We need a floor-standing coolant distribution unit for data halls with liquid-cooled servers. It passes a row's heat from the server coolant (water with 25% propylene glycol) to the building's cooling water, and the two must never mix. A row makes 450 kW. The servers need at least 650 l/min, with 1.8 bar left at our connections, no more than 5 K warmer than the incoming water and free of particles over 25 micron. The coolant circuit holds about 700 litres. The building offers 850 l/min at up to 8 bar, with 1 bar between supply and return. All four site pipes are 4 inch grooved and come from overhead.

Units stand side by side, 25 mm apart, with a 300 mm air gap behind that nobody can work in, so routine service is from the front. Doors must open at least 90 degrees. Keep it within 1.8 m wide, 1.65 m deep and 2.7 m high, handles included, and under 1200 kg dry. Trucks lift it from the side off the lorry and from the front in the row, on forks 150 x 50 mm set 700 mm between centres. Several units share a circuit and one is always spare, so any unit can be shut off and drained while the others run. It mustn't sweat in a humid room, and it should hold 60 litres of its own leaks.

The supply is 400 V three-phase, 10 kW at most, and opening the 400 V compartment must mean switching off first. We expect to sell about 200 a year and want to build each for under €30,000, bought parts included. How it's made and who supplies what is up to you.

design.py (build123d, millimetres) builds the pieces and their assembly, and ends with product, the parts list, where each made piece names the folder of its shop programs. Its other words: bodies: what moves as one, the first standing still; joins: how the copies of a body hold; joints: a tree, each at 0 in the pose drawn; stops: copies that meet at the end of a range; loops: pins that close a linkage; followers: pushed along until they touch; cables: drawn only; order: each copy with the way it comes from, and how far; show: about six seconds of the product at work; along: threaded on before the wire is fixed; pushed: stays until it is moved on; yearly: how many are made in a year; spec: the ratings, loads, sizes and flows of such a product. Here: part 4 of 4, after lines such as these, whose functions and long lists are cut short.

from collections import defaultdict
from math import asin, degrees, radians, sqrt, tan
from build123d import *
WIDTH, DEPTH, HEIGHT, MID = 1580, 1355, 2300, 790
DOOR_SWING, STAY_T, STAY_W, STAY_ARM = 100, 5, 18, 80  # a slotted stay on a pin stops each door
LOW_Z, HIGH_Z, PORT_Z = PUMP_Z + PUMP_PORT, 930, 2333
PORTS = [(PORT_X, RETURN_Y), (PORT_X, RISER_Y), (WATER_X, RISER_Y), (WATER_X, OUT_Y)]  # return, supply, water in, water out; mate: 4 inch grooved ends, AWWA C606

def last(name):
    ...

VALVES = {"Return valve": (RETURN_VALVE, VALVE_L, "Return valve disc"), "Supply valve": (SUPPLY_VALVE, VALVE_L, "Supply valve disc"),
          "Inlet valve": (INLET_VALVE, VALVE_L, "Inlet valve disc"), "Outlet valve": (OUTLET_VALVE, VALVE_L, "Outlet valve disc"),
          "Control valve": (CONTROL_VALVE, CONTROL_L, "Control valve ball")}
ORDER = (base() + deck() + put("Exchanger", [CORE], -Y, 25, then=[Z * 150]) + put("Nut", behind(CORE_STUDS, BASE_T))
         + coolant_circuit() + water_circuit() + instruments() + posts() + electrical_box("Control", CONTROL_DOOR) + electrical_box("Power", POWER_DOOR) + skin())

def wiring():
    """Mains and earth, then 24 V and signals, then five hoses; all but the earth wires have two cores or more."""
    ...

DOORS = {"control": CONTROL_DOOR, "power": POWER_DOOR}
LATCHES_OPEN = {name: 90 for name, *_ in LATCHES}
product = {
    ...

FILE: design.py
    "stops": [*[{"joint": f"{kind} door", "at": DOOR_SWING, "between": [f"Door stay-{n}", f"Stay pin-{n}"]} for n, kind in enumerate(DOORS, 1)],
              *[{"joint": name.lower(), "at": at, "between": [plug + "-1", name + "-1"]} for name, (*_, plug) in VALVES.items() for at in (0, 90)]],
    "order": ORDER,
    "cables": wiring(),

    "spec": {"size": [WIDTH + 13, DEPTH + 125, HEIGHT + 90], "grams": 1070000, "volts": 400, "watts": 8500,
             "mates": [[last("Groove end"), "AWWA C606 grooved end 4 inch"], ["Drain stub-1", "G3/4"]],
             "air": {"in": [0, -1, 0], "watts": 880, "rise": 5},  # the loss of motor, drive and controls
             "loop": {"of": "PG25", "lpm": 750, "bar": 6, "outside_bar": 2},
             # On site, pipes take the place of the port caps; the flows start and end just under them
             "flows": [{"of": "PG25", "bar": 6, "lpm": 750, "in": (*PORTS[0], PORT_Z - 10), "out": (*PORTS[1], PORT_Z - 10),
                        "open": {"return valve": 0, "supply valve": 0}, "shut": {"supply valve": 90}},
                       {"of": "water", "bar": 10, "lpm": 750, "in": (*PORTS[2], PORT_Z - 10), "out": (*PORTS[3], PORT_Z - 10),
                        "open": {"inlet valve": 0, "control valve": 0, "outlet valve": 0}, "shut": {"control valve": 90}}],
             "loads": [{"in": "Filter shell-1", "bar": 10}]},
    "show": [{"move": {"lever": 90, **LATCHES_OPEN}, "seconds": 1}, {"move": {"power door": 95, "control door": 95}, "seconds": 1.5},
             {"move": {"power door": 0, "control door": 0}, "seconds": 1.2}, {"move": {"lever": 0, **dict.fromkeys(LATCHES_OPEN, 0)}, "seconds": 0.8},
             {"light": True, "seconds": 0.5}, {"move": {"control valve": 50}, "seconds": 1}],
}
